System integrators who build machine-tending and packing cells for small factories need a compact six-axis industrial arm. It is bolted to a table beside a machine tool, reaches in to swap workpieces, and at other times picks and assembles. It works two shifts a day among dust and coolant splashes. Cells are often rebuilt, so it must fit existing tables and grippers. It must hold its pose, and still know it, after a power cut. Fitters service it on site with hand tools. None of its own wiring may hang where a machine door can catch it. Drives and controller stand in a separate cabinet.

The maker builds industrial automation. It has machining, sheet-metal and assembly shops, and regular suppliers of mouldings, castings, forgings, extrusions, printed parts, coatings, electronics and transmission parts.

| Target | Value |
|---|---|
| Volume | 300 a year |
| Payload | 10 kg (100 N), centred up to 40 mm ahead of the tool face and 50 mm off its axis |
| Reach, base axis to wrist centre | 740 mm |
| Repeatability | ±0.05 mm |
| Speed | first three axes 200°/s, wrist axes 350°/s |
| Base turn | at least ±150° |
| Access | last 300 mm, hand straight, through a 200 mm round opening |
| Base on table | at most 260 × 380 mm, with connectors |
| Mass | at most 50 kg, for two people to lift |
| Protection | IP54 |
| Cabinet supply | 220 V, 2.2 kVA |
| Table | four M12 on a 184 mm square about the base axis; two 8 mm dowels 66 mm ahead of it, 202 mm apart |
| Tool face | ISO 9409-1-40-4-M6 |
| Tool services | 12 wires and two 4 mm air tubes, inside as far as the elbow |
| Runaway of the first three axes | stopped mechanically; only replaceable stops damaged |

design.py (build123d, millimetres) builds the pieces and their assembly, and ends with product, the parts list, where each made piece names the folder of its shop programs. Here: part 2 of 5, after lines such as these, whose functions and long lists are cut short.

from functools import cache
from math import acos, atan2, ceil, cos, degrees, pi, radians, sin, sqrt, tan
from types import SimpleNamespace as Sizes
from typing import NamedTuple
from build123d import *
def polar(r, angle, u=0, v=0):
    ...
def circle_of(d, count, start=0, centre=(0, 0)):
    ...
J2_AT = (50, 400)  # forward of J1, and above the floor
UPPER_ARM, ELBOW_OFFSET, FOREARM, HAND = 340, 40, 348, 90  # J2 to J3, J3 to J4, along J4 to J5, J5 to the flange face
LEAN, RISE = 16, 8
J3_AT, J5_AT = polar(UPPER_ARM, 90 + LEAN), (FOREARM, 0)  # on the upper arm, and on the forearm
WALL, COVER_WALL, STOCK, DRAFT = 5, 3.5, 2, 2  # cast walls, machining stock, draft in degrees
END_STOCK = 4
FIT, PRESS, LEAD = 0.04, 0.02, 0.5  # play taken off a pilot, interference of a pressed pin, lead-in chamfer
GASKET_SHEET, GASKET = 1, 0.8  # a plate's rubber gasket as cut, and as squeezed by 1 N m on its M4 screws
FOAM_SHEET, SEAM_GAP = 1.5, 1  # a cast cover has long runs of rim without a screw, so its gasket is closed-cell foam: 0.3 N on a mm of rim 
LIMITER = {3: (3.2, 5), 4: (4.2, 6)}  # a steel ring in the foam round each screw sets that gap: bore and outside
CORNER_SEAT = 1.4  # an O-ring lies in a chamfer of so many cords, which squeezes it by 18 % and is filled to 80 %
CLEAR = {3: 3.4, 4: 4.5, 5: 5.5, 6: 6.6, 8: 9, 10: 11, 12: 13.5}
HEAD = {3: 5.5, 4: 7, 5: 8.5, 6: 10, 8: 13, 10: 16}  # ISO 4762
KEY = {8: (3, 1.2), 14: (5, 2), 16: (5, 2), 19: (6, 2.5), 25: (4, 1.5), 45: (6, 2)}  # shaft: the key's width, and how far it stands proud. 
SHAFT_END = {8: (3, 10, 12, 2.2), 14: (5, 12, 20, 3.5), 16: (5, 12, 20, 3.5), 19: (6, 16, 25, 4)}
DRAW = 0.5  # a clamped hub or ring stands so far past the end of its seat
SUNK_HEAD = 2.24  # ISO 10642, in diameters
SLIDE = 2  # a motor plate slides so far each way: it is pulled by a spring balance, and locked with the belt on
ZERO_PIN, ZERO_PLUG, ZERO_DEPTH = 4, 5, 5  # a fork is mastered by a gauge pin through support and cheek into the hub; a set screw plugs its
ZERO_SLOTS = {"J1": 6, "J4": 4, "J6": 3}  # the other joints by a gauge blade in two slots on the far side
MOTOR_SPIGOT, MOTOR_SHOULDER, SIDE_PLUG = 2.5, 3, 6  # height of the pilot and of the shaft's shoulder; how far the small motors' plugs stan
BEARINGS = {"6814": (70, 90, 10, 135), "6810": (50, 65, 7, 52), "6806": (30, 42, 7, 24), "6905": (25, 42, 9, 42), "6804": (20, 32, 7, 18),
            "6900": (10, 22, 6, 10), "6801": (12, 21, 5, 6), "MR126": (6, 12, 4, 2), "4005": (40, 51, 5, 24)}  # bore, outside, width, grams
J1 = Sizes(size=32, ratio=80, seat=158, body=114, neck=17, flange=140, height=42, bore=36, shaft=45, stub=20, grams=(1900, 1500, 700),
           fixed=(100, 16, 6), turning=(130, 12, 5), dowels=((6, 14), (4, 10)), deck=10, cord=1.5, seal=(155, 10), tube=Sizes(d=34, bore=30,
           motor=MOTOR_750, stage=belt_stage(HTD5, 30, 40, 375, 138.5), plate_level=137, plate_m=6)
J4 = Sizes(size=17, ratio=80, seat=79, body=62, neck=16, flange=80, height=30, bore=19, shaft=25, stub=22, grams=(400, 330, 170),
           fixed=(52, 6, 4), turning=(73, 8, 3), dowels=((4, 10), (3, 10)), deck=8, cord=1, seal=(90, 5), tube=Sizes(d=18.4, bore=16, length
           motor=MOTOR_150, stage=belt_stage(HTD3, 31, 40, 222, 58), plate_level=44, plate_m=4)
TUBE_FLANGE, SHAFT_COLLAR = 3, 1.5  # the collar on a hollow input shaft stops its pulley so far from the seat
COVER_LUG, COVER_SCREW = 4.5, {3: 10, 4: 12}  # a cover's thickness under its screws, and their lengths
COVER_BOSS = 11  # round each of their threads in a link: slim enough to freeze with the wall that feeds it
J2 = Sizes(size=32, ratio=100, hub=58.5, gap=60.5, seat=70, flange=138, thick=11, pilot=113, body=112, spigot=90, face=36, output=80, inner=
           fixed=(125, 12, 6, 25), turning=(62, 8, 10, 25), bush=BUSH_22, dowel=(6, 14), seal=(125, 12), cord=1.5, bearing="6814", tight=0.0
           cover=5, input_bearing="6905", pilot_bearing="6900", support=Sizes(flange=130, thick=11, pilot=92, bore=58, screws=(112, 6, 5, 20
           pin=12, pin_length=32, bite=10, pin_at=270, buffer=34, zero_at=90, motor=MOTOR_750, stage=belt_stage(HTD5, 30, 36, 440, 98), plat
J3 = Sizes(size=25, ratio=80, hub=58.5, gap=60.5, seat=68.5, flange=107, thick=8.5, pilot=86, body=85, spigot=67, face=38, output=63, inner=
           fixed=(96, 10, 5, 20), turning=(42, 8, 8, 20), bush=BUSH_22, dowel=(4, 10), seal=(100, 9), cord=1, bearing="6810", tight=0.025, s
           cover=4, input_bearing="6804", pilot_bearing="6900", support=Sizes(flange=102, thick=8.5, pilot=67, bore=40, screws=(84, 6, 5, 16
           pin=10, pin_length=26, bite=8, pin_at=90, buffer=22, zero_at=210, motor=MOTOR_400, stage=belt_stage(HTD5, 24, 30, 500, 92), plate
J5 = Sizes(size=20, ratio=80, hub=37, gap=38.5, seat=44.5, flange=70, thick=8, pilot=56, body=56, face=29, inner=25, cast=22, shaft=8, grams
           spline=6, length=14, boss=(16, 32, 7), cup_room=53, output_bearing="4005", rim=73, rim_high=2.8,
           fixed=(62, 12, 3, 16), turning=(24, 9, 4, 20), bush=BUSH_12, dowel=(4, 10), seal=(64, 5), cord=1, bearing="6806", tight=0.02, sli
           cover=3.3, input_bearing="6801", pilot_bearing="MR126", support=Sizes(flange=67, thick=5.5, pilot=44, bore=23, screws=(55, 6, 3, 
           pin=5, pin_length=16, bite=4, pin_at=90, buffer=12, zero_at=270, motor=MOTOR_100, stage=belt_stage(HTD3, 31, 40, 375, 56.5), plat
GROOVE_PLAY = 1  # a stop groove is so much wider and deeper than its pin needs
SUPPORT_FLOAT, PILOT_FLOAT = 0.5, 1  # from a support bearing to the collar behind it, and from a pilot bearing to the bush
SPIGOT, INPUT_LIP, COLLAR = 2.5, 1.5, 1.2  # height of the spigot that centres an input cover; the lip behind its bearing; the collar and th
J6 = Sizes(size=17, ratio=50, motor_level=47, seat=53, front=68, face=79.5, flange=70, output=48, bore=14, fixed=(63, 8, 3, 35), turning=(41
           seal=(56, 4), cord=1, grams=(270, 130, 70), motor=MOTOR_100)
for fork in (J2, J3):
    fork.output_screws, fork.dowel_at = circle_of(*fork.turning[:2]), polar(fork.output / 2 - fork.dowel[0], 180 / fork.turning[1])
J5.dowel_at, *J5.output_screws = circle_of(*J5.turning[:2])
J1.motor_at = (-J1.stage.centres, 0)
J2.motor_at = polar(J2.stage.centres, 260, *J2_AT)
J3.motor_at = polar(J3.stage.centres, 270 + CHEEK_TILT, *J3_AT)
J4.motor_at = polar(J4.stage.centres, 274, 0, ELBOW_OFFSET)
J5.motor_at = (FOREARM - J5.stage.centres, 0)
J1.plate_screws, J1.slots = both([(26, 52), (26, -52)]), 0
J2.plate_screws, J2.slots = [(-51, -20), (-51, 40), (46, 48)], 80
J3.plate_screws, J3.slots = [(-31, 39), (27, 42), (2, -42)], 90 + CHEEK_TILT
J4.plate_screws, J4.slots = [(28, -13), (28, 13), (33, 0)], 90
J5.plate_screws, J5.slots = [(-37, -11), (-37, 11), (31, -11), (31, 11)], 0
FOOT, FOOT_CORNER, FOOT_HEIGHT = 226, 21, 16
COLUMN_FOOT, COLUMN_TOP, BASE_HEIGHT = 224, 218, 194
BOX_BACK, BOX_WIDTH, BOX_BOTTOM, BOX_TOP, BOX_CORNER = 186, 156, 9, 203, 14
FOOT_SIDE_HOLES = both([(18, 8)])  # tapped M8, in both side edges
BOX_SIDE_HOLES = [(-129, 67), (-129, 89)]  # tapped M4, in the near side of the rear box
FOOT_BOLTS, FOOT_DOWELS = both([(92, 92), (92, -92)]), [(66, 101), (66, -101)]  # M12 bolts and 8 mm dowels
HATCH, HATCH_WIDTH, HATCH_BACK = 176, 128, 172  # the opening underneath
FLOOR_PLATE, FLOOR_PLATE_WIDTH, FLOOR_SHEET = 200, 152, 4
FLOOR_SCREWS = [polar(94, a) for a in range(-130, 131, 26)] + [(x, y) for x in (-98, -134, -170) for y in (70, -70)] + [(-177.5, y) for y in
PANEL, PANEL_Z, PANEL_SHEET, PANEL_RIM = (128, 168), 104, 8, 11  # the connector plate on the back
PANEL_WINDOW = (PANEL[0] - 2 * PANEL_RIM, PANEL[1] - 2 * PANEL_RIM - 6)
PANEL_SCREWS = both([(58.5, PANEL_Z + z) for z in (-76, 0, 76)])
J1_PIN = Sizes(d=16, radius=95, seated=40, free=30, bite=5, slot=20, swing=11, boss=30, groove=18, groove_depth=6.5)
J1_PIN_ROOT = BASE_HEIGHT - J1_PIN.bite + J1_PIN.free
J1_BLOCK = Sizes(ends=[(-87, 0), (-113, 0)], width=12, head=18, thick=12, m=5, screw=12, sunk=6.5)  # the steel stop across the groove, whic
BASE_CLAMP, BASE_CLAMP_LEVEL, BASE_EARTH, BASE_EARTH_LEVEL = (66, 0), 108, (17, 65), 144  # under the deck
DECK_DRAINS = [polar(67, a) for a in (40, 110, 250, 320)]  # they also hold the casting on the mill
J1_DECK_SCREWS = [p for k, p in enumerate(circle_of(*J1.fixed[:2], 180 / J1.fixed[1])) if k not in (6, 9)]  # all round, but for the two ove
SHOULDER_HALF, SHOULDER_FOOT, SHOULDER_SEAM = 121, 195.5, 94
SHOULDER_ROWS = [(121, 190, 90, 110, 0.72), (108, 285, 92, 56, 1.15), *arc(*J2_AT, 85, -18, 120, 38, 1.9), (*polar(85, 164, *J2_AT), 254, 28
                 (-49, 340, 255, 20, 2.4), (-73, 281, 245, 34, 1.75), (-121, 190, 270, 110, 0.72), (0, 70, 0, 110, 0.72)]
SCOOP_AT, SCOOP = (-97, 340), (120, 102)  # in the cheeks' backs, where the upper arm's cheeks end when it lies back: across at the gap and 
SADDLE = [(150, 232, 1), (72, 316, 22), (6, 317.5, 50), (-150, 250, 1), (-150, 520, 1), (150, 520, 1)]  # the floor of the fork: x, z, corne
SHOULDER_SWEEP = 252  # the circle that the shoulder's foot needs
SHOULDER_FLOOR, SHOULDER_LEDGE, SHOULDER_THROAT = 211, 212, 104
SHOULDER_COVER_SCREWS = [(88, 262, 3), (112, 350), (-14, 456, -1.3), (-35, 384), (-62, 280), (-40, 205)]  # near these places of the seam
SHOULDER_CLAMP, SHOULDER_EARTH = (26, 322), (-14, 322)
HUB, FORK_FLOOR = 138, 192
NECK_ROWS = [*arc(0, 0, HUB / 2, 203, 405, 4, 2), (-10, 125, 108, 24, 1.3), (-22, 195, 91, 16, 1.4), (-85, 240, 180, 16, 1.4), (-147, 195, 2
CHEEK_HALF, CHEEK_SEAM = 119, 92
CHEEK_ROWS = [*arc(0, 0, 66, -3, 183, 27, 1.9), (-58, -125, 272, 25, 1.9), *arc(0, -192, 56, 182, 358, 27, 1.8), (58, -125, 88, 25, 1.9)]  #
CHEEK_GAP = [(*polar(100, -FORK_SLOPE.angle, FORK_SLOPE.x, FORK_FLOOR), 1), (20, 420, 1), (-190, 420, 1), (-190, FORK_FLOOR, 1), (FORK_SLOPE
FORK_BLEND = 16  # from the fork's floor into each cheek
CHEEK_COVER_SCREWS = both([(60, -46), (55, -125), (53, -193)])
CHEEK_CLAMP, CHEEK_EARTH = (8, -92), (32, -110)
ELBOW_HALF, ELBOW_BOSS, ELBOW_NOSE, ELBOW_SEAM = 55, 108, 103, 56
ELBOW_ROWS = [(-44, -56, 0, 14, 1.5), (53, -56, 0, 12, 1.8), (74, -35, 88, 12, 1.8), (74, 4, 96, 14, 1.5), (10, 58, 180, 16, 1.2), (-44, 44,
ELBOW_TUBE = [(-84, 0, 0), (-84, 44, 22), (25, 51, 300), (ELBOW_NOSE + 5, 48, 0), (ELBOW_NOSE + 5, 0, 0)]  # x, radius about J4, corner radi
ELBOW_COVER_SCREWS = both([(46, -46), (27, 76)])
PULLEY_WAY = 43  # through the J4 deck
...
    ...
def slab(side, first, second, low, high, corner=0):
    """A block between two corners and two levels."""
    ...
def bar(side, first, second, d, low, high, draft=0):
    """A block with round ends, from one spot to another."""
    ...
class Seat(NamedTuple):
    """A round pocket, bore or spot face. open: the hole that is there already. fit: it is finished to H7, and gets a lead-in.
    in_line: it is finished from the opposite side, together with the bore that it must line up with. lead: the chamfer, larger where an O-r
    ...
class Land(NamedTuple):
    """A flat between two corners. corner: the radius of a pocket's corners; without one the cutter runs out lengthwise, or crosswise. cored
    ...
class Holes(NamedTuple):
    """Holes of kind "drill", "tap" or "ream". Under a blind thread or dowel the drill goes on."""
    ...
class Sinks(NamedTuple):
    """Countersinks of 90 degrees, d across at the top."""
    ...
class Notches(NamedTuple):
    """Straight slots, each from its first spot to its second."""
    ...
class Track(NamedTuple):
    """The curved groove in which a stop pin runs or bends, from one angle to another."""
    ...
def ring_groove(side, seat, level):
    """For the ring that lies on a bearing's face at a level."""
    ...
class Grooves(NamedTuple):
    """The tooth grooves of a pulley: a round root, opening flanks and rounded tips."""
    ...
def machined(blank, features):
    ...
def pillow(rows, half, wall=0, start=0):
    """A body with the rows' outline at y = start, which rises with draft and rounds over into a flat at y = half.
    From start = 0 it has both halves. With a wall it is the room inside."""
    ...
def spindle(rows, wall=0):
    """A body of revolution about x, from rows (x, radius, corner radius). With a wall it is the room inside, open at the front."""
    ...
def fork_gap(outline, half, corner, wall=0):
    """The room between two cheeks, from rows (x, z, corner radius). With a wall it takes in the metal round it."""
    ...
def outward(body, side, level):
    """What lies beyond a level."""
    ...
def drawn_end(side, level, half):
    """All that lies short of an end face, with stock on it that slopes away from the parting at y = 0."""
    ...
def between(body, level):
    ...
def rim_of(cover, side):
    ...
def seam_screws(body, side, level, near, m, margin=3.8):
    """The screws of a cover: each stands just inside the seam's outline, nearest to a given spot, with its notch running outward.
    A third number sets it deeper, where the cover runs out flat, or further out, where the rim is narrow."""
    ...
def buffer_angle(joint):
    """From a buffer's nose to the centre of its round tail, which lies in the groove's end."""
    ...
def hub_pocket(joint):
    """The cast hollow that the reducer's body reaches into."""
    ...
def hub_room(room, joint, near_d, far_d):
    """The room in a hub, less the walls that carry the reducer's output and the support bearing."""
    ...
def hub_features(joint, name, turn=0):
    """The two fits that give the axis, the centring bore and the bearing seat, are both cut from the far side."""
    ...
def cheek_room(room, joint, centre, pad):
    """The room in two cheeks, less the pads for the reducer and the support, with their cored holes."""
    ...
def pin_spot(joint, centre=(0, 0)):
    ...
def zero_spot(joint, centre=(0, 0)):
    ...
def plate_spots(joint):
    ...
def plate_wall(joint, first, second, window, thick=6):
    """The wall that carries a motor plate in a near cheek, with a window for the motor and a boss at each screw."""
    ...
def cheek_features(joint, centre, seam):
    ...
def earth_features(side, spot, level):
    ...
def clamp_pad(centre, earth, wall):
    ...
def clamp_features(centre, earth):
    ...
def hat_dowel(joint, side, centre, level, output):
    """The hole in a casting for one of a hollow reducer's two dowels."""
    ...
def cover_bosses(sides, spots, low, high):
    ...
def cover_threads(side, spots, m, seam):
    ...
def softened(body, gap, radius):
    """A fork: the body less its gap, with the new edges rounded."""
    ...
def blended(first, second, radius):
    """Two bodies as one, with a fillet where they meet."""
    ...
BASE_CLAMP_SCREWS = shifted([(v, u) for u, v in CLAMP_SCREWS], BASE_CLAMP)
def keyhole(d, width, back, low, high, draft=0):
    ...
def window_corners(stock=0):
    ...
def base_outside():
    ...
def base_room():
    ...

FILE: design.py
def base_features():
    top, under, back = BASE_HEIGHT, -BOX_BOTTOM, BOX_BACK
    return [
        Land("foot", DOWN, (-FOOT / 2 - 4, -FOOT / 2 - 4), (FOOT / 2 + 4, FOOT / 2 + 4), STOCK + 0.5, 0),
        Seat("recess for the bottom plate", DOWN, ORIGIN, FLOOR_PLATE + 2, 0.2, under, HATCH - 2),
        Land("underside of the rear box", DOWN, (-back - 20, -FLOOR_PLATE_WIDTH / 2 - 5), (-45, FLOOR_PLATE_WIDTH / 2 + 5), 0.2, under, 10),
        Holes("bottom plate screws", DOWN, FLOOR_SCREWS, 4, under + 0.2, under - 8.2, "tap"),
        Holes("foot bolts", DOWN, FOOT_BOLTS, CLEAR[12], 0.2, -FOOT_HEIGHT - 0.2),
        Holes("foot dowels", DOWN, FOOT_DOWELS, 8, STOCK + 0.2, -FOOT_HEIGHT - 0.2, "ream"),
        Seat("seats of the J1 motor plate", DOWN, plate_spots(J1), 18, STOCK + 1 - J1.plate_level, -J1.plate_level),
        Seat("seats of the reducer screws", DOWN, J1_DECK_SCREWS, HEAD[6] + 2, J1.deck + STOCK + 1 - J1.seat, J1.deck - J1.seat),
        Holes("J1 motor plate screws", DOWN, plate_spots(J1), 6, 0.2 - J1.plate_level, -J1.plate_level - 10.2, "tap"),
        Seat("seat of the cable clamp", DOWN, [*BASE_CLAMP_SCREWS, BASE_CLAMP], 25, STOCK + 1 - BASE_CLAMP_LEVEL, -BASE_CLAMP_LEVEL),
        Holes("cable clamp screws", DOWN, BASE_CLAMP_SCREWS, 4, 0.2 - BASE_CLAMP_LEVEL, -BASE_CLAMP_LEVEL - 8.5, "tap", True),
        *earth_features(DOWN, BASE_EARTH, -BASE_EARTH_LEVEL),
        Seat("top face", UP, ORIGIN, SHOULDER_SWEEP, BOX_TOP + 0.5, top, J1.flange),
        Seat("seal bore", UP, ORIGIN, J1.seal[0], top, top - J1.seal[1], J1.flange + 2, True),
        *(Track("stop groove", UP, J1_PIN.radius, half, J1_PIN.groove, top + 0.2, top - J1_PIN.groove_depth) for half in ((-180, 0), (0, 180))),
        Notches("mastering slot, which also drains the groove", UP, [[(0, J1_PIN.radius + 2), (0, COLUMN_TOP / 2 + 5)]], ZERO_SLOTS["J1"], top + 0.2, top - J1_PIN.groove_depth),
        Notches("pocket for the stop block", UP, [J1_BLOCK.ends], J1_BLOCK.width, top + 0.2, top - J1_BLOCK.thick),
        Seat("pocket for the stop block's head", UP, J1_BLOCK.ends[1:], J1_BLOCK.head, top + 0.2, top - J1_BLOCK.thick),
        Holes("stop block screw", UP, J1_BLOCK.ends[1:], J1_BLOCK.m, top - J1_BLOCK.thick + 0.2, top - J1_BLOCK.thick - 8.2, "tap"),
        Seat("deck", UP, ORIGIN, J1.body + 12, J1.seat + 5, J1.seat + 2.5, 72),
        Seat("seat of the J1 reducer", UP, ORIGIN, J1.body, J1.seat + 2.5, J1.seat, 72, True),
        Holes("reducer screws", UP, J1_DECK_SCREWS, CLEAR[6], J1.seat + 0.2, J1.seat - J1.deck - 0.5),
        hat_dowel(J1, UP, (0, 0), J1.seat, output=False),
        Holes("drains", UP, DECK_DRAINS, CLEAR[6], J1.seat + 5, J1.seat - J1.deck - STOCK - 0.5),
        Seat("seats of the foot bolts", UP, FOOT_BOLTS, 22, FOOT_HEIGHT + 1, FOOT_HEIGHT - 1.5),
        Land("back", BACK, (-BOX_WIDTH / 2 - 4, 0), (BOX_WIDTH / 2 + 4, BOX_TOP + 4), back + 6, back),
        Land("window for the connectors", BACK, *window_corners(), back + 0.2, back - 10.5, 6, cored=True),
        Holes("connector plate screws", BACK, PANEL_SCREWS, 4, back + 0.2, back - 10.5, "tap"),
        Holes("threads in the rear box", NEAR, BOX_SIDE_HOLES, 4, BOX_WIDTH / 2 - 0.5, BOX_WIDTH / 2 - 8, "tap", True),
        *(Holes("side threads", side, FOOT_SIDE_HOLES, 8, FOOT / 2 + 0.2, FOOT / 2 - 9, "tap", True) for side in (NEAR, FAR)),
    ]


def make_base():
    return machined(base_outside().cut(base_room()), base_features())


# ================================================================ Shoulder
@cache
def shoulder_skin():
    with BuildPart() as part:
        add(pillow(SHOULDER_ROWS, SHOULDER_HALF))
        add(drawn_end(DOWN, -SHOULDER_FOOT, SHOULDER_HALF), mode=Mode.INTERSECT)
        add(turned([(0, SHOULDER_FOOT - 5), (SHOULDER_HALF - 9, SHOULDER_FOOT - 5), (SHOULDER_HALF + 6, SHOULDER_FOOT + 10), (400, 500), (0, 500)]), mode=Mode.INTERSECT)  # the eased lower edge
    return part.solid()


def above_ledge(side, level, z, lean):
    """All beyond a level on one side and over a ledge at z, which rises outward by lean."""
    with BuildPart() as part:
        with BuildSketch(Plane.YZ):
            way = WAYS[side][1]
            Polygon((way * level, z), (way * (level + 40), z + 40 * tan(radians(lean))), (way * (level + 40), 600), (way * level, 600), align=None)
        extrude(amount=200, both=True)
    return part.part


@cache
def shoulder_cover_runs():
    return seam_screws(outward(pillow(SHOULDER_ROWS, SHOULDER_HALF), UP, SHOULDER_LEDGE + 1), NEAR, SHOULDER_SEAM + SEAM_GAP, SHOULDER_COVER_SCREWS, 4)


def scoops(wall=0):
    """With a wall they take in the metal behind them."""
    (wide, narrow), low, high = (d / 2 + wall for d in SCOOP), J2.gap - 1, SHOULDER_SEAM + 1 + wall
    cone = turned([(0, low), (wide, low), (narrow, high), (0, high)])
    return [plane(side, SCOOP_AT).location * cone for side in (NEAR, FAR)]


@cache
def shoulder_fork():
    return softened(shoulder_skin(), fork_gap(SADDLE, J2.gap, 6), 4).cut(*scoops())


def shoulder_cover_room():
    return [above_ledge(side, SHOULDER_SEAM + STOCK, SHOULDER_LEDGE + STOCK + 1, -DRAFT) for side in (NEAR, FAR)]


@cache
def shoulder_room():
    floor, seam, seat = SHOULDER_FOOT + 7, SHOULDER_SEAM, J1.seat + J1.height
    with BuildPart() as part:
        add(pillow(SHOULDER_ROWS, SHOULDER_HALF, WALL))
        with BuildSketch(Plane.YZ):
            sill = [(seam - 7, floor), (seam - 7, SHOULDER_LEDGE + 6), (130, SHOULDER_LEDGE + 8), (130, 600)]
            Polygon(*sill, *[(-y, z) for y, z in sill[::-1]], align=None)
        extrude(amount=200, both=True, mode=Mode.INTERSECT)
        add([fork_gap(SADDLE, J2.gap, 6, WALL), *scoops(WALL - 1)], mode=Mode.SUBTRACT)
        add(boss(UP, (0, 0), J1.flange + 10, floor - 1, SHOULDER_FLOOR), mode=Mode.SUBTRACT)
        (x, y), metal = polar(J1_PIN.radius, J1_PIN.swing), J1_PIN.slot / 2 + WALL + 1  # round the stop pin's slot and its seat, out to the front wall
        for start, top in ((x - metal, J1_PIN_ROOT + WALL + 1), (SHOULDER_THROAT / 2, SHOULDER_FLOOR)):
            add(slab(UP, (start, -y - metal), (SHOULDER_HALF + 20, y + metal), floor - 1, top, metal - 1), mode=Mode.SUBTRACT)
        add(bar(UP, (J1_PIN.radius, 0), (SHOULDER_HALF, 0), J1_PIN.boss, floor - 1, J1_PIN_ROOT + J1_PIN.seated + 8), mode=Mode.SUBTRACT)
        add(plate_wall(J2, (-130, 190), (130, 325), [(-43, -44), (43, 44)], 7), mode=Mode.SUBTRACT)
        add(clamp_pad(SHOULDER_CLAMP, SHOULDER_EARTH, J2.gap), mode=Mode.SUBTRACT)
        add(cover_bosses((NEAR, FAR), [run[0] for run in shoulder_cover_runs()], seam - 15, seam + STOCK), mode=Mode.SUBTRACT)
        add(boss(UP, (0, 0), SHOULDER_THROAT, seat - 28, SHOULDER_FLOOR + 1))
    return cheek_room(part.part, J2, J2_AT, J2.flange + 28)


def shoulder_features():
    seat, seam, spots = J1.seat + J1.height, SHOULDER_SEAM, [run[0] for run in shoulder_cover_runs()]
    rims = [feature for side in (NEAR, FAR) for feature in (
        Land("ledge under the cover", side, (-130, SHOULDER_LEDGE), (130, SHOULDER_LEDGE + 24), SHOULDER_HALF + 1, seam, 10),
        Land("rim", side, (-110, SHOULDER_LEDGE + 10), (145, 495), seam + STOCK + 0.5, seam, crosswise=True),
        cover_threads(side, spots, 4, seam))]
    return [
        Land("underside", DOWN, (-125, -125), (125, 125), END_STOCK - SHOULDER_FOOT, -SHOULDER_FOOT),
        Seat("seat of the J1 reducer", DOWN, ORIGIN, J1.flange, -SHOULDER_FOOT, -seat, SHOULDER_THROAT - 2, True),
        Holes("J1 output screws", DOWN, circle_of(*J1.turning[:2], 15), J1.turning[2], 0.2 - seat, -SHOULDER_FLOOR - 0.2, "tap"),
        hat_dowel(J1, DOWN, (0, 0), -seat, output=True),
        Track("slot for the J1 stop pin to bend in", DOWN, J1_PIN.radius, (-J1_PIN.swing, J1_PIN.swing), J1_PIN.slot, 0.2 - SHOULDER_FOOT, -J1_PIN_ROOT),
        Holes("J1 stop pin", DOWN, [(J1_PIN.radius, 0)], J1_PIN.d, 0.2 - J1_PIN_ROOT, -J1_PIN_ROOT - J1_PIN.seated, "ream", True),
        Notches("mastering slot", DOWN, [[(0, J1_PIN.radius + 7), (0, SHOULDER_HALF + 5)]], ZERO_SLOTS["J1"], 0.2 - SHOULDER_FOOT, -SHOULDER_FOOT - 3),
        *rims, *cheek_features(J2, J2_AT, seam), *clamp_features(SHOULDER_CLAMP, SHOULDER_EARTH),
    ]


def make_shoulder():
    return machined(shoulder_fork().cut(*shoulder_cover_room()).cut(shoulder_room()), shoulder_features())


# ================================================================ Upper arm
def on_cheek(spots):
    return [((CHEEK * Pos(u, 0, v)).position.X, (CHEEK * Pos(u, 0, v)).position.Z) for u, v in spots]


@cache
def cheek_cover_runs():
    return seam_screws(pillow(CHEEK_ROWS, CHEEK_HALF), NEAR, CHEEK_SEAM + SEAM_GAP, CHEEK_COVER_SCREWS, 4)


@cache
def upper_arm_skin():
    return blended(pillow(NECK_ROWS, J2.hub), CHEEK * between(pillow(CHEEK_ROWS, CHEEK_HALF), CHEEK_SEAM + STOCK), 9)


@cache
def upper_arm_fork():
    return softened(upper_arm_skin(), fork_gap(CHEEK_GAP, J3.gap, FORK_BLEND), 4)


@cache
def upper_arm_room():
    with BuildPart() as part:
        add([pillow(NECK_ROWS, J2.hub, WALL), CHEEK * pillow(CHEEK_ROWS, CHEEK_HALF, WALL)])
        add(fork_gap(CHEEK_GAP, J3.gap, FORK_BLEND, WALL), mode=Mode.SUBTRACT)
        add(plate_wall(J3, (-160, 70), (0, FORK_FLOOR + 2), [(-33, -34), (33, 34)]), mode=Mode.SUBTRACT)  # it ends where the core can still stand between it and the fork's blend
        add(clamp_pad(*on_cheek([CHEEK_CLAMP, CHEEK_EARTH]), J3.gap), mode=Mode.SUBTRACT)
        bosses = on_cheek(run[0] for run in cheek_cover_runs())
        add(cover_bosses((NEAR, FAR), bosses, CHEEK_SEAM - 15, CHEEK_SEAM + STOCK), mode=Mode.SUBTRACT)
        for spot in bosses[:2]:  # the near top pair runs down to the reducer's pad, which feeds it as it freezes
            add([boss(NEAR, spot, COVER_BOSS, J3.gap, CHEEK_SEAM), bar(NEAR, spot, J3_AT, COVER_BOSS + 2, J3.gap, J3.seat + STOCK)], mode=Mode.SUBTRACT)
    return hub_room(cheek_room(part.part, J3, J3_AT, J3.flange + 16), J2, HUB - 4, HUB - 4)


def upper_arm_features():
    seam, spots = CHEEK_SEAM, on_cheek(run[0] for run in cheek_cover_runs())
    rims = [feature for side in (NEAR, FAR) for feature in (Land("rim", side, (-165, 72), (-20, 398), seam + STOCK + 0.5, seam), cover_threads(side, spots, 4, seam))]
    sides = [Seat("side of the hub", side, ORIGIN, HUB - 4, J2.hub + STOCK + 0.5, J2.hub, 76) for side in (NEAR, FAR)]
    return [*rims, *sides, *hub_features(J2, "J2"), *cheek_features(J3, J3_AT, seam), *clamp_features(*on_cheek([CHEEK_CLAMP, CHEEK_EARTH]))]


def with_hub(body):
    """With the stock on the hub's two sides, and its pocket."""
    return body.fuse(*(boss(side, (0, 0), HUB - 10, J2.hub - 2, J2.hub + STOCK, 20) for side in (NEAR, FAR))).cut(hub_pocket(J2))


def make_upper_arm():
    return machined(with_hub(upper_arm_fork()).cut(upper_arm_room()), upper_arm_features())


# ================================================================ Elbow
J4_AT = (0, ELBOW_OFFSET)


@cache
def elbow_skin(wall=0):
    body, tube = pillow(ELBOW_ROWS, ELBOW_HALF, wall), Pos(0, 0, ELBOW_OFFSET) * Rot(-90, 0, 0) * spindle(ELBOW_TUBE, wall)
    return body.fuse(tube).solid() if wall else blended(body, tube, 8)


@cache
def elbow_cover_runs():
    return seam_screws(elbow_skin(), BACK, ELBOW_SEAM + SEAM_GAP, ELBOW_COVER_SCREWS, 4, 4.6)


@cache
def elbow_outside():
    bosses = [boss(side, (0, 0), ELBOW_BOSS + 2, 12, J3.hub + STOCK, DRAFT) for side in (NEAR, FAR)]
    body = elbow_skin() & drawn_end(BACK, ELBOW_SEAM, ELBOW_HALF) & drawn_end(FRONT, ELBOW_NOSE, ELBOW_TUBE[3][1])
    return body.fuse(*bosses).cut(hub_pocket(J3))


@cache
def elbow_room():
    deck = J4.seat - J4.deck - STOCK
    with BuildPart() as part:
        add(outward(elbow_skin(WALL - 0.5), BACK, -deck))
        add([boss(FRONT, J4_AT, PULLEY_WAY - 2 * STOCK, deck - 1, J4.seat + 5), boss(FRONT, J4_AT, J4.flange - 1, J4.seat + 2 * STOCK, ELBOW_NOSE + 24)])
        low, high = shifted([(22, -21), (58, 20)], J4.motor_at)
        add(slab(FRONT, low, high, J4.plate_level + 2, J4.plate_level + 9, 4), mode=Mode.SUBTRACT)  # ledge for the J4 motor plate
        add([boss(FRONT, spot, 10, J4.plate_level - STOCK, J4.plate_level + 4) for spot in plate_spots(J4)], mode=Mode.SUBTRACT)
        for (y, z), level in ((ELBOW_TIE, ELBOW_TIE_LEVEL), (ELBOW_EARTH, ELBOW_EARTH_LEVEL)):
            add(bar(BACK, (y, z), (1.6 * y, z), 11, level - 12, level + STOCK), mode=Mode.SUBTRACT)
        add(cover_bosses([BACK], [run[0] for run in elbow_cover_runs()], ELBOW_SEAM - 14, ELBOW_SEAM + END_STOCK), mode=Mode.SUBTRACT)
    return hub_room(part.part, J3, ELBOW_BOSS - 1, J3.support.screws[0] + 20)


def elbow_features():
    deck, spots = J4.seat - J4.deck, circle_of(*J4.fixed[:2], 30, J4_AT)
    return [
        *(Seat("side of the hub", side, ORIGIN, ELBOW_BOSS + 6, J3.hub + STOCK + 0.5, J3.hub, 50) for side in (NEAR, FAR)),
        *hub_features(J3, "J3", RISE),
        Seat("nose", FRONT, [J4_AT], 102, ELBOW_NOSE + END_STOCK, ELBOW_NOSE, J4.flange - 3),
        Seat("room for the J4 reducer", FRONT, [J4_AT], J4.flange + 2, ELBOW_NOSE + 0.2, J4.seat + STOCK, PULLEY_WAY - 6),
        Seat("seal bore", FRONT, [J4_AT], J4.seal[0], ELBOW_NOSE, ELBOW_NOSE - J4.seal[1], J4.flange + 2, True),
        Seat("seat of the J4 reducer", FRONT, [J4_AT], J4.body, J4.seat + STOCK, J4.seat, PULLEY_WAY - 6, True),
        Seat("way for the pulley", FRONT, [J4_AT], PULLEY_WAY, J4.seat + 0.2, deck - STOCK - 0.5, PULLEY_WAY - 6),
        Holes("J4 reducer screws", FRONT, spots, CLEAR[4], J4.seat + 0.2, deck - STOCK - 0.5),
        hat_dowel(J4, FRONT, J4_AT, J4.seat, output=False),
        Notches("mastering slot", FAR, [[(ELBOW_NOSE - 8, ELBOW_OFFSET), (ELBOW_NOSE + 7, ELBOW_OFFSET)]], ZERO_SLOTS["J4"], ELBOW_TUBE[3][1] + 1.5, ELBOW_TUBE[3][1] - 1.2),
        Land("rim", BACK, (-60, -62), (60, 92), ELBOW_SEAM + END_STOCK, ELBOW_SEAM),
        cover_threads(BACK, [run[0] for run in elbow_cover_runs()], 4, ELBOW_SEAM),
        Seat("seats of the J4 reducer screws", BACK, spots, HEAD[4] + 2.5, STOCK + 1 - deck, -deck),
        Seat("room for the J4 motor's end washer", BACK, [J4.motor_at], 18, STOCK + 1 - deck, 1 - deck),
        Seat("seats of the J4 motor plate", BACK, plate_spots(J4), 12, STOCK + 1 - J4.plate_level, -J4.plate_level),
        Holes("J4 motor plate screws", BACK, plate_spots(J4), 4, 0.2 - J4.plate_level, -J4.plate_level - 9.2, "tap"),
        Seat("seat of the cable tie", BACK, [ELBOW_TIE], EARTH_LUG.seat, ELBOW_TIE_LEVEL + STOCK + 1, ELBOW_TIE_LEVEL),
        Holes("cable tie screw", BACK, [ELBOW_TIE], 4, ELBOW_TIE_LEVEL + 0.2, ELBOW_TIE_LEVEL - 8, "tap", True),
        *earth_features(BACK, ELBOW_EARTH, ELBOW_EARTH_LEVEL),
    ]


def make_elbow():
    return machined(elbow_outside().cut(elbow_room()), elbow_features())

# ================================================================ Forearm
def forearm_cover_skin(wall=0):
    return pillow(FOREARM_COVER_ROWS, FOREARM_HALF, wall, FOREARM_SEAM + SEAM_GAP - STOCK - bool(wall))


@cache
def forearm_cover_runs():
    return seam_screws(forearm_cover_skin(), FAR, FOREARM_SEAM + SEAM_GAP, FOREARM_COVER_SCREWS, 3)


@cache
def forearm_skin():
    return pillow(FOREARM_ROWS, FOREARM_SEAM + STOCK).fuse(boss(FRONT, (0, 0), FOREARM_COLLAR + 1, FOREARM_ROOT - 5, FOREARM_ROOT + 24, 6) & drawn_end(BACK, -FOREARM_ROOT, 44)).solid()


@cache
def forearm_fork():
    return softened(forearm_skin(), fork_gap(WRIST_GAP, J5.gap, 4), 2.5)


@cache
def forearm_room():
    with BuildPart() as part:
        add(pillow([(*row[:3], 6, 3) for row in FOREARM_COVER_ROWS], FOREARM_SEAM + 18, 1.5))
        add(fork_gap(WRIST_GAP, J5.gap, 4, WALL - 1), mode=Mode.SUBTRACT)
        add(plate_wall(J5, (J5.motor_at[0] - 45, -50), (FOREARM - DRIVE_CHEEK_REACH - WALL, 50), [(-29, -22), (24, 22)]), mode=Mode.SUBTRACT)
        add(cover_bosses((NEAR, FAR), [run[0] for run in forearm_cover_runs()], FOREARM_SEAM - 12, FOREARM_SEAM + STOCK), mode=Mode.SUBTRACT)
        add(slab(NEAR, (FOREARM - DRIVE_CHEEK_REACH, -50), (FOREARM, 50), J5.gap - 3, J5.gap + DRIVE_CHEEK), mode=Mode.SUBTRACT)
        (tie, x, level), (_, cheek_x, _) = FOREARM_TIES
        eye = -TIES[tie].eye
        add([bar(FAR, (x, eye), FOREARM_RIB, 10, level - 12, level + STOCK), boss(FAR, (cheek_x, eye), 10, J5.gap + 1, FOREARM_SEAM + STOCK)], mode=Mode.SUBTRACT)
        add([bar(FAR, (u, v), (u, 2.75 * v), 9, J6_PLUGS_LEVEL - 9, J6_PLUGS_LEVEL + STOCK) for u, v in J6_PLUGS_AT], mode=Mode.SUBTRACT)
        add(boss(FRONT, (0, 0), 42, FOREARM_ROOT - 22, FOREARM_ROOT + 20))
    return cheek_room(part.part, J5, J5_AT, J5.flange + 11)


def forearm_features():
    seam, seat, (tie, x, level) = FOREARM_SEAM, J4.seat + J4.height, FOREARM_TIES[0]
    rims = [feature for side in (NEAR, FAR) for feature in (
        Land("rim", side, (108, -50), (FOREARM + 46, 50), seam + STOCK + 0.5, seam), cover_threads(side, [run[0] for run in forearm_cover_runs()], 3, seam))]
    return [
        *rims, *cheek_features(J5, J5_AT, seam),
        Seat("seat of a cable tie", FAR, [(x, -TIES[tie].eye)], EARTH_LUG.seat, level + STOCK + 1, level),
        *(Holes("cable tie screw", FAR, [(u, -TIES[name].eye)], 3, face + 0.2, face - 5, "tap", True) for name, u, face in FOREARM_TIES),
        *earth_features(FAR, FOREARM_EARTH, level),
        Seat("seats of the J6 plugs", FAR, J6_PLUGS_AT, EARTH_LUG.seat, J6_PLUGS_LEVEL + STOCK + 1, J6_PLUGS_LEVEL),
        Holes("J6 plug screws", FAR, J6_PLUGS_AT, 3, J6_PLUGS_LEVEL + 0.2, J6_PLUGS_LEVEL - 5, "tap", True),
        Notches("mastering slot", FAR, [[(FOREARM_ROOT - 7, 0), (FOREARM_ROOT + 4, 0)]], ZERO_SLOTS["J4"], FOREARM_COLLAR / 2 + 1, FOREARM_COLLAR / 2 - 1.5),
        Seat("root", BACK, ORIGIN, FOREARM_COLLAR + 4, END_STOCK - FOREARM_ROOT, -FOREARM_ROOT, 40),
        Seat("seat of the J4 reducer", BACK, ORIGIN, J4.flange, -FOREARM_ROOT, -seat, 40, True),
        Holes("J4 output screws", BACK, circle_of(*J4.turning[:2], 22.5), J4.turning[2], 0.2 - seat, -seat - 7, "tap", True),
        hat_dowel(J4, BACK, (0, 0), -seat, output=True),
    ]


def make_forearm():
    return machined(forearm_fork().cut(forearm_room()), forearm_features())


# ================================================================ Wrist
@cache
def wrist_outside():
    body = (Rot(-90, 0, 0) * spindle(WRIST_BODY)).fuse(*(boss(side, (0, 0), WRIST_BARREL, 8, J5.hub + 2 * STOCK, DRAFT) for side in (NEAR, FAR)))
    return (between(body, J5.hub + STOCK) & drawn_end(FRONT, WRIST_FRONT, 38)).cut(hub_pocket(J5))


@cache
def wrist_room():
    room = outward(spindle(WRIST_BODY, WALL - 0.5), BACK, 16 - J6.motor_level)
    room = room.fuse(boss(FRONT, (0, 0), WRIST_THROAT - 2 * STOCK, 28, J6.motor_level + 3), boss(FRONT, (0, 0), J6.flange - 2 * STOCK, J6.motor_level + STOCK, WRIST_FRONT + 24))
    return hub_room(room, J5, J5.seal[0] + 7, J5.support.screws[0] + 12)


def wrist_features():
    return [
        *(Land("side", side, (-60, -40), (WRIST_FRONT + 5, 40), J5.hub + STOCK + 0.5, J5.hub) for side in (NEAR, FAR)),
        *hub_features(J5, "J5"),
        Seat("front", FRONT, ORIGIN, RING + 10, WRIST_FRONT + END_STOCK, WRIST_FRONT, J6.flange - 6),
        Seat("bore for the J6 unit", FRONT, ORIGIN, J6.flange, WRIST_FRONT, J6.motor_level, WRIST_THROAT - 6, True),
        Seat("way for the J6 motor", FRONT, ORIGIN, WRIST_THROAT, J6.motor_level + 0.2, J6.motor_level - 17, WRIST_THROAT - 6),
        Holes("J6 unit screws", FRONT, circle_of(*J6.fixed[:2], 22.5), J6.fixed[2], J6.motor_level + 0.2, J6.motor_level - 7, "tap", True),
    ]


def make_wrist():
    return machined(wrist_outside().cut(wrist_room()), wrist_features())


# ================================================================ Covers, and the gaskets under them
def cover_mould(skin, room, side, seam, runs, m):
    """A cover as cast: its outside with stock on the rim, and its room, which leaves a lug at each screw."""
    return skin, room.cut(*(bar(side, *run, CLEAR[m] + 7.5, seam - 5, seam + 40, -DRAFT) for run in runs))


def hollowed(outside, room):
    return outside.cut(room)


def cover_features(side, seam, runs, m, first, second):
    rim, other = seam + SEAM_GAP, {NEAR: FAR, FAR: NEAR, BACK: FRONT}[side]
    return [
        Land("rim", other, first, second, STOCK + 0.5 - rim, -rim),
        Holes("screw holes", other, [run[0] for run in runs], CLEAR[m], 0.2 - rim, -rim - COVER_LUG - 0.5),
        Notches("screw notches", side, runs, 2 * m, rim + (27 if m == 4 else 22), rim + COVER_LUG),
    ]


@cache
def shoulder_cover_casting(side):
    level = SHOULDER_SEAM + SEAM_GAP - STOCK
    skin = shoulder_skin() & above_ledge(side, level, SHOULDER_LEDGE + 0.8, DRAFT)
    room = pillow(SHOULDER_ROWS, SHOULDER_HALF, COVER_WALL) & above_ledge(side, level - 1, SHOULDER_LEDGE + 0.8 + COVER_WALL, DRAFT)
    return cover_mould(skin, room, side, SHOULDER_SEAM, shoulder_cover_runs(), 4)


def shoulder_cover_features(side):
    return cover_features(side, SHOULDER_SEAM, shoulder_cover_runs(), 4, (-100, 205), (140, 490))


@cache
def make_near_shoulder_cover():
    return machined(hollowed(*shoulder_cover_casting(NEAR)), shoulder_cover_features(NEAR))


def make_far_shoulder_cover():
    with BuildPart() as part:
        add(mirror(make_near_shoulder_cover(), Plane.XZ, mode=Mode.PRIVATE))
    return part.part


@cache
def upper_arm_cover_casting():
    skin = outward(pillow(CHEEK_ROWS, CHEEK_HALF), NEAR, CHEEK_SEAM + SEAM_GAP - STOCK)
    return cover_mould(skin, pillow(CHEEK_ROWS, CHEEK_HALF, COVER_WALL), NEAR, CHEEK_SEAM, cheek_cover_runs(), 4)


def upper_arm_cover_features():
    return cover_features(NEAR, CHEEK_SEAM, cheek_cover_runs(), 4, (-70, -256), (70, 70))


@cache
def make_upper_arm_cover():
    return machined(hollowed(*upper_arm_cover_casting()), upper_arm_cover_features())


@cache
def forearm_cover_casting():
    return cover_mould(forearm_cover_skin(), forearm_cover_skin(COVER_WALL), FAR, FOREARM_SEAM, forearm_cover_runs(), 3)


def forearm_cover_features():
    """Where the J5 drive comes near, the inside is milled together with the rim. What is left as cast stays 3 from all that turns."""
    rim, crown, floor = FOREARM_SEAM + SEAM_GAP, FOREARM_HALF - COVER_WALL - STOCK, FOREARM_HALF - BELT_ROOM_WALL
    pulleys = [Seat(f"room for the {name} pulley", NEAR, [spot], d, -crown, -floor) for name, spot, d in zip(("motor", "driven"), (J5.motor_at, J5_AT), BELT_ROOMS)]
    return [*cover_features(FAR, FOREARM_SEAM, forearm_cover_runs(), 3, (112, -46), (FOREARM + 46, 46)), *pulleys,
            Seat("room for the J5 input cover", NEAR, [J5_AT], J5.rim + 3, 0.2 - rim, -J5.stage.level, J5.rim - 4)]


@cache
def make_forearm_cover():
    return machined(hollowed(*forearm_cover_casting()), forearm_cover_features())


ELBOW_BACK = -ELBOW_TUBE[0][0]


@cache
def elbow_cover_casting():
    skin = outward(elbow_skin(), BACK, ELBOW_SEAM + SEAM_GAP - STOCK).fuse(boss(BACK, J4_AT, 46, ELBOW_BACK - 3, ELBOW_BACK + STOCK + 1, 8))
    room = elbow_skin(COVER_WALL).cut(boss(BACK, J4_AT, 46, ELBOW_BACK - 6, ELBOW_BACK, -8))
    return cover_mould(skin, room, BACK, ELBOW_SEAM, elbow_cover_runs(), 4)


def elbow_cover_features():
    face = ELBOW_BACK + 1
    ports = [Holes(f"{kind} port", BACK, spots, PORT_THREADS[kind][0], face + 0.2, face - 7.2, "tap", pitch=PORT_THREADS[kind][1]) for kind, spots in (("user", [USER_PORT]), ("air", AIR_PORTS))]
    return [*cover_features(BACK, ELBOW_SEAM, elbow_cover_runs(), 4, (-60, -62), (60, 92)), Seat("face for the ports", BACK, [J4_AT], 50, face + STOCK + 0.5, face), *ports]


@cache
def make_elbow_cover():
    return machined(hollowed(*elbow_cover_casting()), elbow_cover_features())


def gasket_under(cover, side, runs, m):
    """Drawn flat, as the cover's rim seen from outside. Its holes hold the limiters."""
    rim = rim_of(cover, side)
    flat = plane(side, level=rim.center().dot(Vector(WAYS[side])))
    with BuildPart() as part:
        extrude(flat.to_local_coords(rim), amount=FOAM_SHEET, dir=(0, 0, 1))
        with Locations(*(tuple(flat.to_local_coords(point(side, run[0], 0)))[:2] for run in runs)):
            Hole(LIMITER[m][1] / 2, 2 * FOAM_SHEET)
    return part.part


def make_shoulder_gasket():
    return gasket_under(make_near_shoulder_cover(), NEAR, shoulder_cover_runs(), 4)


def make_upper_arm_gasket():
    return gasket_under(make_upper_arm_cover(), NEAR, cheek_cover_runs(), 4)


def make_forearm_gasket():
    return gasket_under(make_forearm_cover(), FAR, forearm_cover_runs(), 3)


def make_elbow_gasket():
    return gasket_under(make_elbow_cover(), BACK, elbow_cover_runs(), 4)


# ================================================================ Turned pieces
def support_outline(joint):
    """A hollow trunnion for the support bearing; the cables cross the joint through it. z = 0 is its seat in the cheek."""
    size, (d, outside, width, _) = joint.support, BEARINGS[joint.bearing]
    shoulder, pilot = joint.hub - LEAD - joint.seat, joint.gap + LEAD - joint.seat
    journal, collar = (d - joint.slip) / 2, d / 2 + round(0.14 * (outside - d))
    return [(size.bore / 2, shoulder - width, 1), (journal, shoulder - width, LEAD), (journal, shoulder + SUPPORT_FLOAT), (collar, shoulder + SUPPORT_FLOAT), (collar, pilot), ((size.pilot - FIT) / 2, pilot, LEAD),
            ((size.pilot - FIT) / 2, 0), (size.flange / 2, 0, 0.3), (size.flange / 2, size.thick, 0.3), (size.bore / 2, size.thick, 2.5)]


def support_features(joint):
    size, (pin, zero) = joint.support, ([(u, -v)] for u, v in (pin_spot(joint), zero_spot(joint)))
    return [Holes("screw holes", UP, circle_of(*size.screws[:2]), CLEAR[size.screws[2]], size.thick + 0.2, -0.2), Holes("stop pin", UP, pin, joint.pin - PRESS, size.thick + 0.2, -0.2, "ream"),
            Holes("plug of the mastering hole", UP, zero, ZERO_PLUG, size.thick + 0.2, -0.2, "tap")]


def make_support(joint):
    return machined(turned(support_outline(joint)), support_features(joint))


def input_bearing_top(joint):
    return joint.stage.level - (INPUT_LIP if joint is J5 else INPUT_LIP + 0.5)


def input_bearing_low(joint):
    return input_bearing_top(joint) - BEARINGS[joint.input_bearing][2]


def pilot_bearing_low(joint):
    return joint.face + joint.bush.reach + PILOT_FLOAT


def input_groove(joint):
    return ring_groove(DOWN, BEARINGS[joint.input_bearing][1], joint.seat + joint.thick - input_bearing_low(joint))


def flange_holes(joint, top, floor):
    return Holes("screw holes", UP, circle_of(*joint.fixed[:2]), CLEAR[joint.fixed[2]], top + 0.2, floor - 0.2)


def input_cover_outline(joint):
    """It closes a cased unit, is centred on its spigot and carries the input bearing. z = 0 is the back of the unit's flange."""
    r, spigot, recess, top = BEARINGS[joint.input_bearing][1] / 2, joint.spigot / 2, SPIGOT + 0.5, input_bearing_top(joint) - joint.seat - joint.thick
    return [(r - 2, top), (r, top), (r, recess, LEAD), (spigot, recess), (spigot, 0, LEAD), (joint.flange / 2, 0, 0.3), (joint.flange / 2, joint.cover, 0.3), (spigot + 4, joint.cover),
            (spigot + 4, recess + 4, 1), (r + 4, recess + 4), (r + 4, top + INPUT_LIP, 1), (r - 2, top + INPUT_LIP, 0.3)]


def make_input_cover(joint):
    return machined(turned(input_cover_outline(joint)), [input_groove(joint), flange_holes(joint, joint.cover, 0)])


# J5's cover grips the circular spline by its rim; the boss round its bearing reaches into the dished wave generator. z = 0 is the back of the circular spline
J5_INPUT_SEAT = BEARINGS[J5.input_bearing][1]
J5_COVER_BOSS, J5_COVER_REACH = J5_INPUT_SEAT + 3.5, 4.5
J5_COVER_OUTLINE = [(J5_INPUT_SEAT / 2 - 1.2, -J5_COVER_REACH, 0.3), (J5_COVER_BOSS / 2, -J5_COVER_REACH, 0.3), (J5_COVER_BOSS / 2, -SPIGOT), (J5.rim / 2, -SPIGOT, 0.3),
                    (J5.rim / 2, J5.cover, 1.5), (J5_INPUT_SEAT / 2 - 1.2, J5.cover, 0.2)]
J5_COVER_FEATURES = [
    Seat("pilot on the circular spline", DOWN, ORIGIN, J5.flange, SPIGOT, 0, fit=True, lead=0.3, island=J5_COVER_BOSS + 0.5),
    Seat("bearing seat", DOWN, ORIGIN, J5_INPUT_SEAT, J5_COVER_REACH, J5.seat + J5.thick - input_bearing_top(J5), fit=True, lead=0.2),
    input_groove(J5),
    flange_holes(J5, J5.cover, 0),
    Sinks("countersinks", UP, circle_of(*J5.fixed[:2]), SUNK_HEAD * J5.fixed[2], J5.cover),
]


def make_j5_input_cover():
    return machined(turned(J5_COVER_OUTLINE), J5_COVER_FEATURES)


# Levels from J5's seat: the output bearing, and the face of the flexspline's boss
J5_BEARING_LOW, J5_BOSS = J5.face + 2 - J5.seat, J5.thick - J5.length
J5_BEARING_HIGH, J5_HOUSING_FLANGE = J5_BEARING_LOW + BEARINGS[J5.output_bearing][2], J5.thick - J5.spline
J5_HUB_GROOVE, J5_HOUSING_GROOVE = (ring_groove(UP, seat, J5_BEARING_HIGH) for seat in BEARINGS[J5.output_bearing][:2])
J5_SHOULDER = 1.5  # under each ring of the output bearing


def j5_housing_outline():
    """Its nose carries the output bearing inside and the lip seal outside; its rim centres the circular spline."""
    r, seat, rim, nose = (J5.pilot - FIT) / 2, (J5_HOUSING_GROOVE.d - PRESS / 2) / 2, J5.rim / 2 - 0.1, J5_BEARING_LOW - 1
    top, step = J5_HOUSING_FLANGE + J5.rim_high, J5_HOUSING_GROOVE.top + 1.1
    return [(seat - J5_SHOULDER, nose, 0.2), (r, nose, LEAD), (r, 0), (rim, 0, CORNER_SEAT * J5.cord), (rim, top, 0.2), (J5.flange / 2, top, 0.2), (J5.flange / 2, J5_HOUSING_FLANGE),
            (J5.cup_room / 2, J5_HOUSING_FLANGE, 0.3), (J5.cup_room / 2, step), (seat, step, 0.3), (seat, J5_BEARING_LOW), (seat - J5_SHOULDER, J5_BEARING_LOW)]


def make_j5_gear_housing():
    return machined(turned(j5_housing_outline()), [J5_HOUSING_GROOVE, flange_holes(J5, J5_HOUSING_FLANGE, 0)])


def j5_hub_outline():
    """It lies between wrist and flexspline, carries the output bearing and holds the pilot bearing."""
    r, bore, face, spigot = (J5_HUB_GROOVE.d + PRESS / 2) / 2, J5.bush.d / 2, J5.face - J5.seat, (J5.boss[0] - FIT / 2) / 2
    return [(bore, face, LEAD), (r + J5_SHOULDER, face, 0.2), (r + J5_SHOULDER, J5_BEARING_LOW), (r, J5_BEARING_LOW), (r, J5_BOSS, 0.2), (spigot, J5_BOSS), (spigot, J5_BOSS + 2, 0.3), (bore, J5_BOSS + 2, 0.3)]


J5_HUB_FEATURES = [Holes("screw holes", UP, J5.output_screws, CLEAR[J5.turning[2]], J5_BOSS + 0.2, J5.face - J5.seat - 0.2),
                   Holes("dowel", UP, [J5.dowel_at], J5.dowel[0], J5_BOSS + 0.2, J5.face - J5.seat - 0.2, "ream")]


def make_j5_output_hub():
    return machined(turned(j5_hub_outline()), [J5_HUB_GROOVE, *J5_HUB_FEATURES])


def bush_outline(bush):
    """Its neck is tight in the hub, and its nose a sliding fit in the gear's output. z = 0 is the tip of the nose."""
    bore, nose, neck, under_head = bush.bore / 2, (bush.d - FIT / 2) / 2, (bush.d + bush.tight) / 2, bush.length - bush.head_high
    return [(bore, 0, 0.3), (nose, 0, LEAD), (nose, bush.reach), (neck, bush.reach + LEAD), (neck, under_head), (bush.head / 2, under_head, 0.3), (bush.head / 2, bush.length, 0.3), (bore, bush.length, 0.3)]


def make_bush(bush):
    return turned(bush_outline(bush))


def tube_outline(joint):
    """The sleeve that keeps the cables off the spinning input shaft. z = 0 is the reducer's output face."""
    tube, pilot = joint.tube, joint.bore / 2 - 0.05
    return [(tube.bore / 2, -tube.length, 0.5), (tube.d / 2, -tube.length), (tube.d / 2, -4), (pilot, -3.2), (pilot, 0), (tube.flange / 2, 0), (tube.flange / 2, TUBE_FLANGE, 0.3), (tube.bore / 2, TUBE_FLANGE, 2)]


def tube_features(joint):
    return [Holes("screw holes", UP, circle_of(joint.tube.circle, 3), CLEAR[3], TUBE_FLANGE + 0.2, -0.2)]


def make_cable_tube(joint):
    return machined(turned(tube_outline(joint)), tube_features(joint))


J1_PIN_LENGTH, J1_PIN_RADIUS = J1_PIN.free + J1_PIN.seated, (J1_PIN.d - FIT) / 2
J1_PIN_OUTLINE = [(0, 0), (J1_PIN_RADIUS, 0, LEAD), (J1_PIN_RADIUS, J1_PIN_LENGTH, LEAD), (0, J1_PIN_LENGTH)]


def make_j1_stop_pin():
    """It is left soft, so that it bends and does not snap."""
    return turned(J1_PIN_OUTLINE)


def pulley_radius(belt, teeth):
    return round(teeth * belt.pitch / (2 * pi) - belt.cord, 2)


def pulley_sizes(joint, driver):
    """Each pulley stops on a shoulder. A motor's reaches it by a hub; on a fork's input a nose reaches the bearing, and the end washer lies in a recess; on a hollow shaft two set screws, at a level, take the place of the end screw."""
    stage, motor, belt = joint.stage, joint.motor, joint.stage.belt
    teeth, bore = (stage.driver, motor.shaft) if driver else (stage.driven, joint.shaft)
    pulley = Sizes(name=f"Pulley {belt.pitch}M {teeth} bore {bore}", belt=belt, teeth=teeth, bore=bore, top=belt.flange + belt.toothed, hub=0, recess=0, nose=0, set_screws=None)
    if driver:
        pulley.hub = round(motor.out + DRAW - MOTOR_SHOULDER - motor.spacer - pulley.top, 1)
    elif bore in SHAFT_END:
        pulley.recess, pulley.nose, pulley.nose_radius = SHAFT_END[bore][3], stage.level - input_bearing_top(joint), BEARINGS[joint.input_bearing][0] / 2 + COLLAR
    else:
        pulley.hub = round(joint.seat - SHAFT_COLLAR - stage.level - pulley.top, 1)
        pulley.set_screws = -pulley.hub / 2 if pulley.hub > 2 * belt.set_screw else belt.flange + belt.toothed / 2
    return pulley


def pulley_outline(pulley):
    """One flange to a pulley: the two pulleys of a belt have theirs on opposite sides. z = 0 is the flange's back."""
    belt, bore, r = pulley.belt, pulley.bore / 2, pulley_radius(pulley.belt, pulley.teeth)
    if pulley.hub:
        back = [(bore, -pulley.hub, 0.3), (bore + 5, -pulley.hub, 0.3), (bore + 5, 0)]
    else:
        room = SHAFT_END[pulley.bore][2] / 2 + 0.5
        back = [(bore, pulley.recess, 0.3), (room, pulley.recess), (room, 0, 0.3)]
    nose = [(pulley.nose_radius, pulley.top), (pulley.nose_radius, pulley.top + pulley.nose, 0.2)] if pulley.nose else []
    return [*back, (r + belt.rim, 0, 0.2), (r + belt.rim, belt.flange - belt.flare), (r, belt.flange), (r, pulley.top, 0.3), *nose, (bore, pulley.top + pulley.nose, 0.3)]


def pulley_grooves(pulley):
    return Grooves("tooth grooves", UP, pulley.belt, pulley.teeth, pulley.top + 0.2, pulley.belt.flange)


def set_screw_holes(pulley):
    """One over the key, and one square to it."""
    if pulley.set_screws is None:
        return []
    outside = pulley_radius(pulley.belt, pulley.teeth) if pulley.set_screws > 0 else pulley.bore / 2 + 5
    return [Holes("set screw", side, [(0, pulley.set_screws)], pulley.belt.set_screw, outside + 0.2, pulley.bore / 2 - 0.3, "tap") for side in (FRONT, FAR)]


def keyway(d, low, high):
    width, proud = KEY[d]
    return slab(UP, (0, -width / 2), (d / 2 + proud + 0.2, width / 2), low, high)


def make_pulley(joint, driver):
    pulley = pulley_sizes(joint, driver)
    with BuildPart() as part:
        add(machined(turned(pulley_outline(pulley)), [pulley_grooves(pulley), *set_screw_holes(pulley)]))
        add(keyway(pulley.bore, -pulley.hub, pulley.top + pulley.nose), mode=Mode.SUBTRACT)
    return part.part


def j6_holes(top, floor):
    return Holes("J6 unit screws", UP, circle_of(*J6.fixed[:2], 22.5), CLEAR[3], top + 0.2, floor - 0.2)


def motor_threads(motor, top):
    return Holes("motor screws", UP, circle_of(motor.circle, 4, 45), motor.m, top + 0.2, -0.2, "tap")


MOTOR_FLANGE = J6.seat - J6.motor_level
MOTOR_FLANGE_OUTLINE = [(J6.motor.pilot / 2, 0, LEAD), ((J6.flange - FIT) / 2, 0, LEAD), ((J6.flange - FIT) / 2, MOTOR_FLANGE, 0.3), (J6.motor.pilot / 2, MOTOR_FLANGE, 0.3)]
MOTOR_FLANGE_FEATURES = [j6_holes(MOTOR_FLANGE, 0), motor_threads(J6.motor, MOTOR_FLANGE)]


def make_j6_motor_flange():
    return machined(turned(MOTOR_FLANGE_OUTLINE), MOTOR_FLANGE_FEATURES)


RING_HEIGHT, RING_SCREW_SEAT = RING_FRONT - J6.front, 8
RING_OUTLINE = [(J6.seal[0] / 2, 0, LEAD), ((J6.flange - FIT) / 2, 0, 0.3), ((J6.flange - FIT) / 2, 2), (RING / 2, 2), (RING / 2, RING_HEIGHT, 0.6),
                (TOOL_HUB / 2 + 0.5, RING_HEIGHT, 0.3), (TOOL_HUB / 2 + 0.5, J6.seal[1] + LEAD), (J6.seal[0] / 2, J6.seal[1] + LEAD)]
RING_FEATURES = [j6_holes(RING_HEIGHT, 0), Seat("counterbores", UP, circle_of(*J6.fixed[:2], 22.5), 6, RING_HEIGHT + 0.2, RING_SCREW_SEAT, CLEAR[3]),
                 Notches("mastering slot", UP, [[(TOOL_FLANGE / 2 + 2, 0), (RING / 2 + 2, 0)]], ZERO_SLOTS["J6"], RING_HEIGHT + 0.2, RING_HEIGHT - 1)]


def make_wrist_ring():
    return machined(turned(RING_OUTLINE), RING_FEATURES)


TOOL_HEIGHT, TOOL_SCREW_SEAT, J6_DOWEL_AT = HAND - J6.face, 6, polar(J6.turning[0] / 2, J6.dowel[2])
TOOL_OUTLINE = [(0, 0), (J6.output / 2, 0), (J6.output / 2, -2, LEAD), (TOOL_HUB / 2, -2, 0.3), (TOOL_HUB / 2, RING_FRONT + 0.5 - J6.face), (TOOL_FLANGE / 2, RING_FRONT + 0.5 - J6.face, 0.3),
                (TOOL_FLANGE / 2, TOOL_HEIGHT - TOOL_RIM[1], 0.3), ((TOOL_RIM[0] - FIT / 2) / 2, TOOL_HEIGHT - TOOL_RIM[1]), ((TOOL_RIM[0] - FIT / 2) / 2, TOOL_HEIGHT, LEAD), (TOOL_RECESS[0] / 2, TOOL_HEIGHT, LEAD), (TOOL_RECESS[0] / 2, TOOL_HEIGHT - TOOL_RECESS[1]), (0, TOOL_HEIGHT - TOOL_RECESS[1])]
TOOL_FEATURES = [
    Holes("output screws", UP, circle_of(*J6.turning[:2], 22.5), CLEAR[3], TOOL_HEIGHT + 0.2, -0.2),
    Seat("counterbores", UP, circle_of(*J6.turning[:2], 22.5), 6, TOOL_HEIGHT + 0.2, TOOL_SCREW_SEAT, CLEAR[3]),
    Holes("tool threads", UP, circle_of(TOOL_CIRCLE, 4), TOOL_THREAD, TOOL_HEIGHT + 0.2, -0.2, "tap"),
    Holes("tool dowel", UP, [polar(TOOL_CIRCLE / 2, 45)], TOOL_DOWEL, TOOL_HEIGHT + 0.2, -0.2, "ream"),
    Holes("output dowel", UP, [J6_DOWEL_AT], J6.dowel[0], TOOL_HEIGHT + 0.2, -0.2, "ream"),
    Notches("mastering slot", UP, [[(TOOL_FLANGE / 2, 0), (TOOL_FLANGE / 2 + 2, 0)]], ZERO_SLOTS["J6"], TOOL_HEIGHT + 0.2, RING_FRONT + 0.3 - J6.face),
]


def make_tool_flange():
    return machined(turned(TOOL_OUTLINE), TOOL_FEATURES)


# ================================================================ Sheet pieces
def motor_plate_blank(joint):
    """As cut: the outline round the motor's and the plate's screws, the slots, and the pilot hole under size."""
    motor, m = joint.motor, joint.plate_m
    corners = Wire.make_convex_hull([Edge.make_line(a, b) for a, b in zip(circle_of(motor.circle, 4, 45), joint.plate_screws * 2)]).vertices()
    with BuildPart() as part:
        with BuildSketch():
            Polygon(*sorted({(round(c.X, 1), round(c.Y, 1)) for c in corners}, key=lambda c: atan2(c[1], c[0])), align=None)
            offset(amount=m + 3.5)
            with Locations(*joint.plate_screws):
                SlotCenterToCenter(2 * SLIDE, CLEAR[m], rotation=joint.slots, mode=Mode.SUBTRACT)
            Circle(motor.pilot / 2 - 1, mode=Mode.SUBTRACT)
        extrude(amount=motor.plate)
    return part.part


def motor_plate_features(joint):
    motor = joint.motor
    return [Seat("pilot bore of the motor", DOWN, ORIGIN, motor.pilot, 0, -motor.plate - 0.2, motor.pilot - 2, True),
            Holes("motor screws", DOWN, circle_of(motor.circle, 4, 45), motor.m, 0.2, -motor.plate - 0.2, "tap")]


def make_motor_plate(joint):
    return machined(motor_plate_blank(joint), motor_plate_features(joint))


def stop_block_blank():
    """Its head lies at the origin."""
    (inner, _), (outer, _) = J1_BLOCK.ends
    with BuildPart() as part:
        with BuildSketch():
            SlotCenterPoint(((inner - outer) / 2, 0), (0, 0), J1_BLOCK.width - 0.2)
            Circle(J1_BLOCK.head / 2 - 0.1)
        extrude(amount=J1_BLOCK.thick)
    return part.part


STOP_BLOCK_FEATURES = [Holes("screw hole", UP, ORIGIN, CLEAR[J1_BLOCK.m], J1_BLOCK.thick + 0.2, -0.2),
                       Seat("counterbore", UP, ORIGIN, HEAD[J1_BLOCK.m] + 1, J1_BLOCK.thick + 0.2, J1_BLOCK.thick - J1_BLOCK.sunk)]


def make_j1_stop_block():
    return machined(stop_block_blank(), STOP_BLOCK_FEATURES)


def make_buffer(joint):
    """It lies in the end of a stop groove, with room to bulge on both sides. The middle of its flat nose is the origin."""
    r, width = joint.support.screws[0] / 2, joint.pin - GROOVE_PLAY
    angle = buffer_angle(joint) + degrees((GROOVE_PLAY - 0.1) / r)
    with BuildPart() as part:
        with BuildSketch():
            SlotArc(Edge.make_three_point_arc(*(polar(r, a, -r) for a in (-5, angle / 2, angle))), width)
            split(bisect_by=Plane.XZ, keep=Keep.BOTTOM)
        extrude(amount=joint.bite)
    return part.part

def floor_sheet(thickness, opening=None):
    with BuildPart() as part:
        add(keyhole(FLOOR_PLATE, FLOOR_PLATE_WIDTH, BOX_BACK - 2, 0, thickness))
        if opening:
            add(keyhole(*opening, 0, thickness), mode=Mode.SUBTRACT)
        with Locations(*FLOOR_SCREWS):
            Hole(CLEAR[4] / 2)
    return part.part


def make_bottom_plate():
    return floor_sheet(FLOOR_SHEET)


def make_bottom_gasket():
    return floor_sheet(GASKET_SHEET, (HATCH, HATCH_WIDTH, HATCH_BACK))


def panel_sheet(thickness, window, centre, corner):
    """Drawn as seen from inside the base: x is the robot's y, and y is the height over the floor."""
    with BuildPart() as part:
        with BuildSketch():
            with Locations((0, PANEL_Z)):
                RectangleRounded(*PANEL, 6)
            with Locations(centre):
                RectangleRounded(*window, corner, mode=Mode.SUBTRACT)
        extrude(amount=thickness)
    return part.part


PANEL_HOLES = Holes("screw holes", UP, PANEL_SCREWS, CLEAR[4], PANEL_SHEET + 0.2, -0.2)


def make_panel_gasket():
    return machined(panel_sheet(GASKET_SHEET, PANEL_WINDOW, (0, PANEL_Z), 6), [PANEL_HOLES])


def connector_plate_blank():
    return panel_sheet(PANEL_SHEET, MAIN_CUTOUT, MAIN_PLUG_AT, 3)
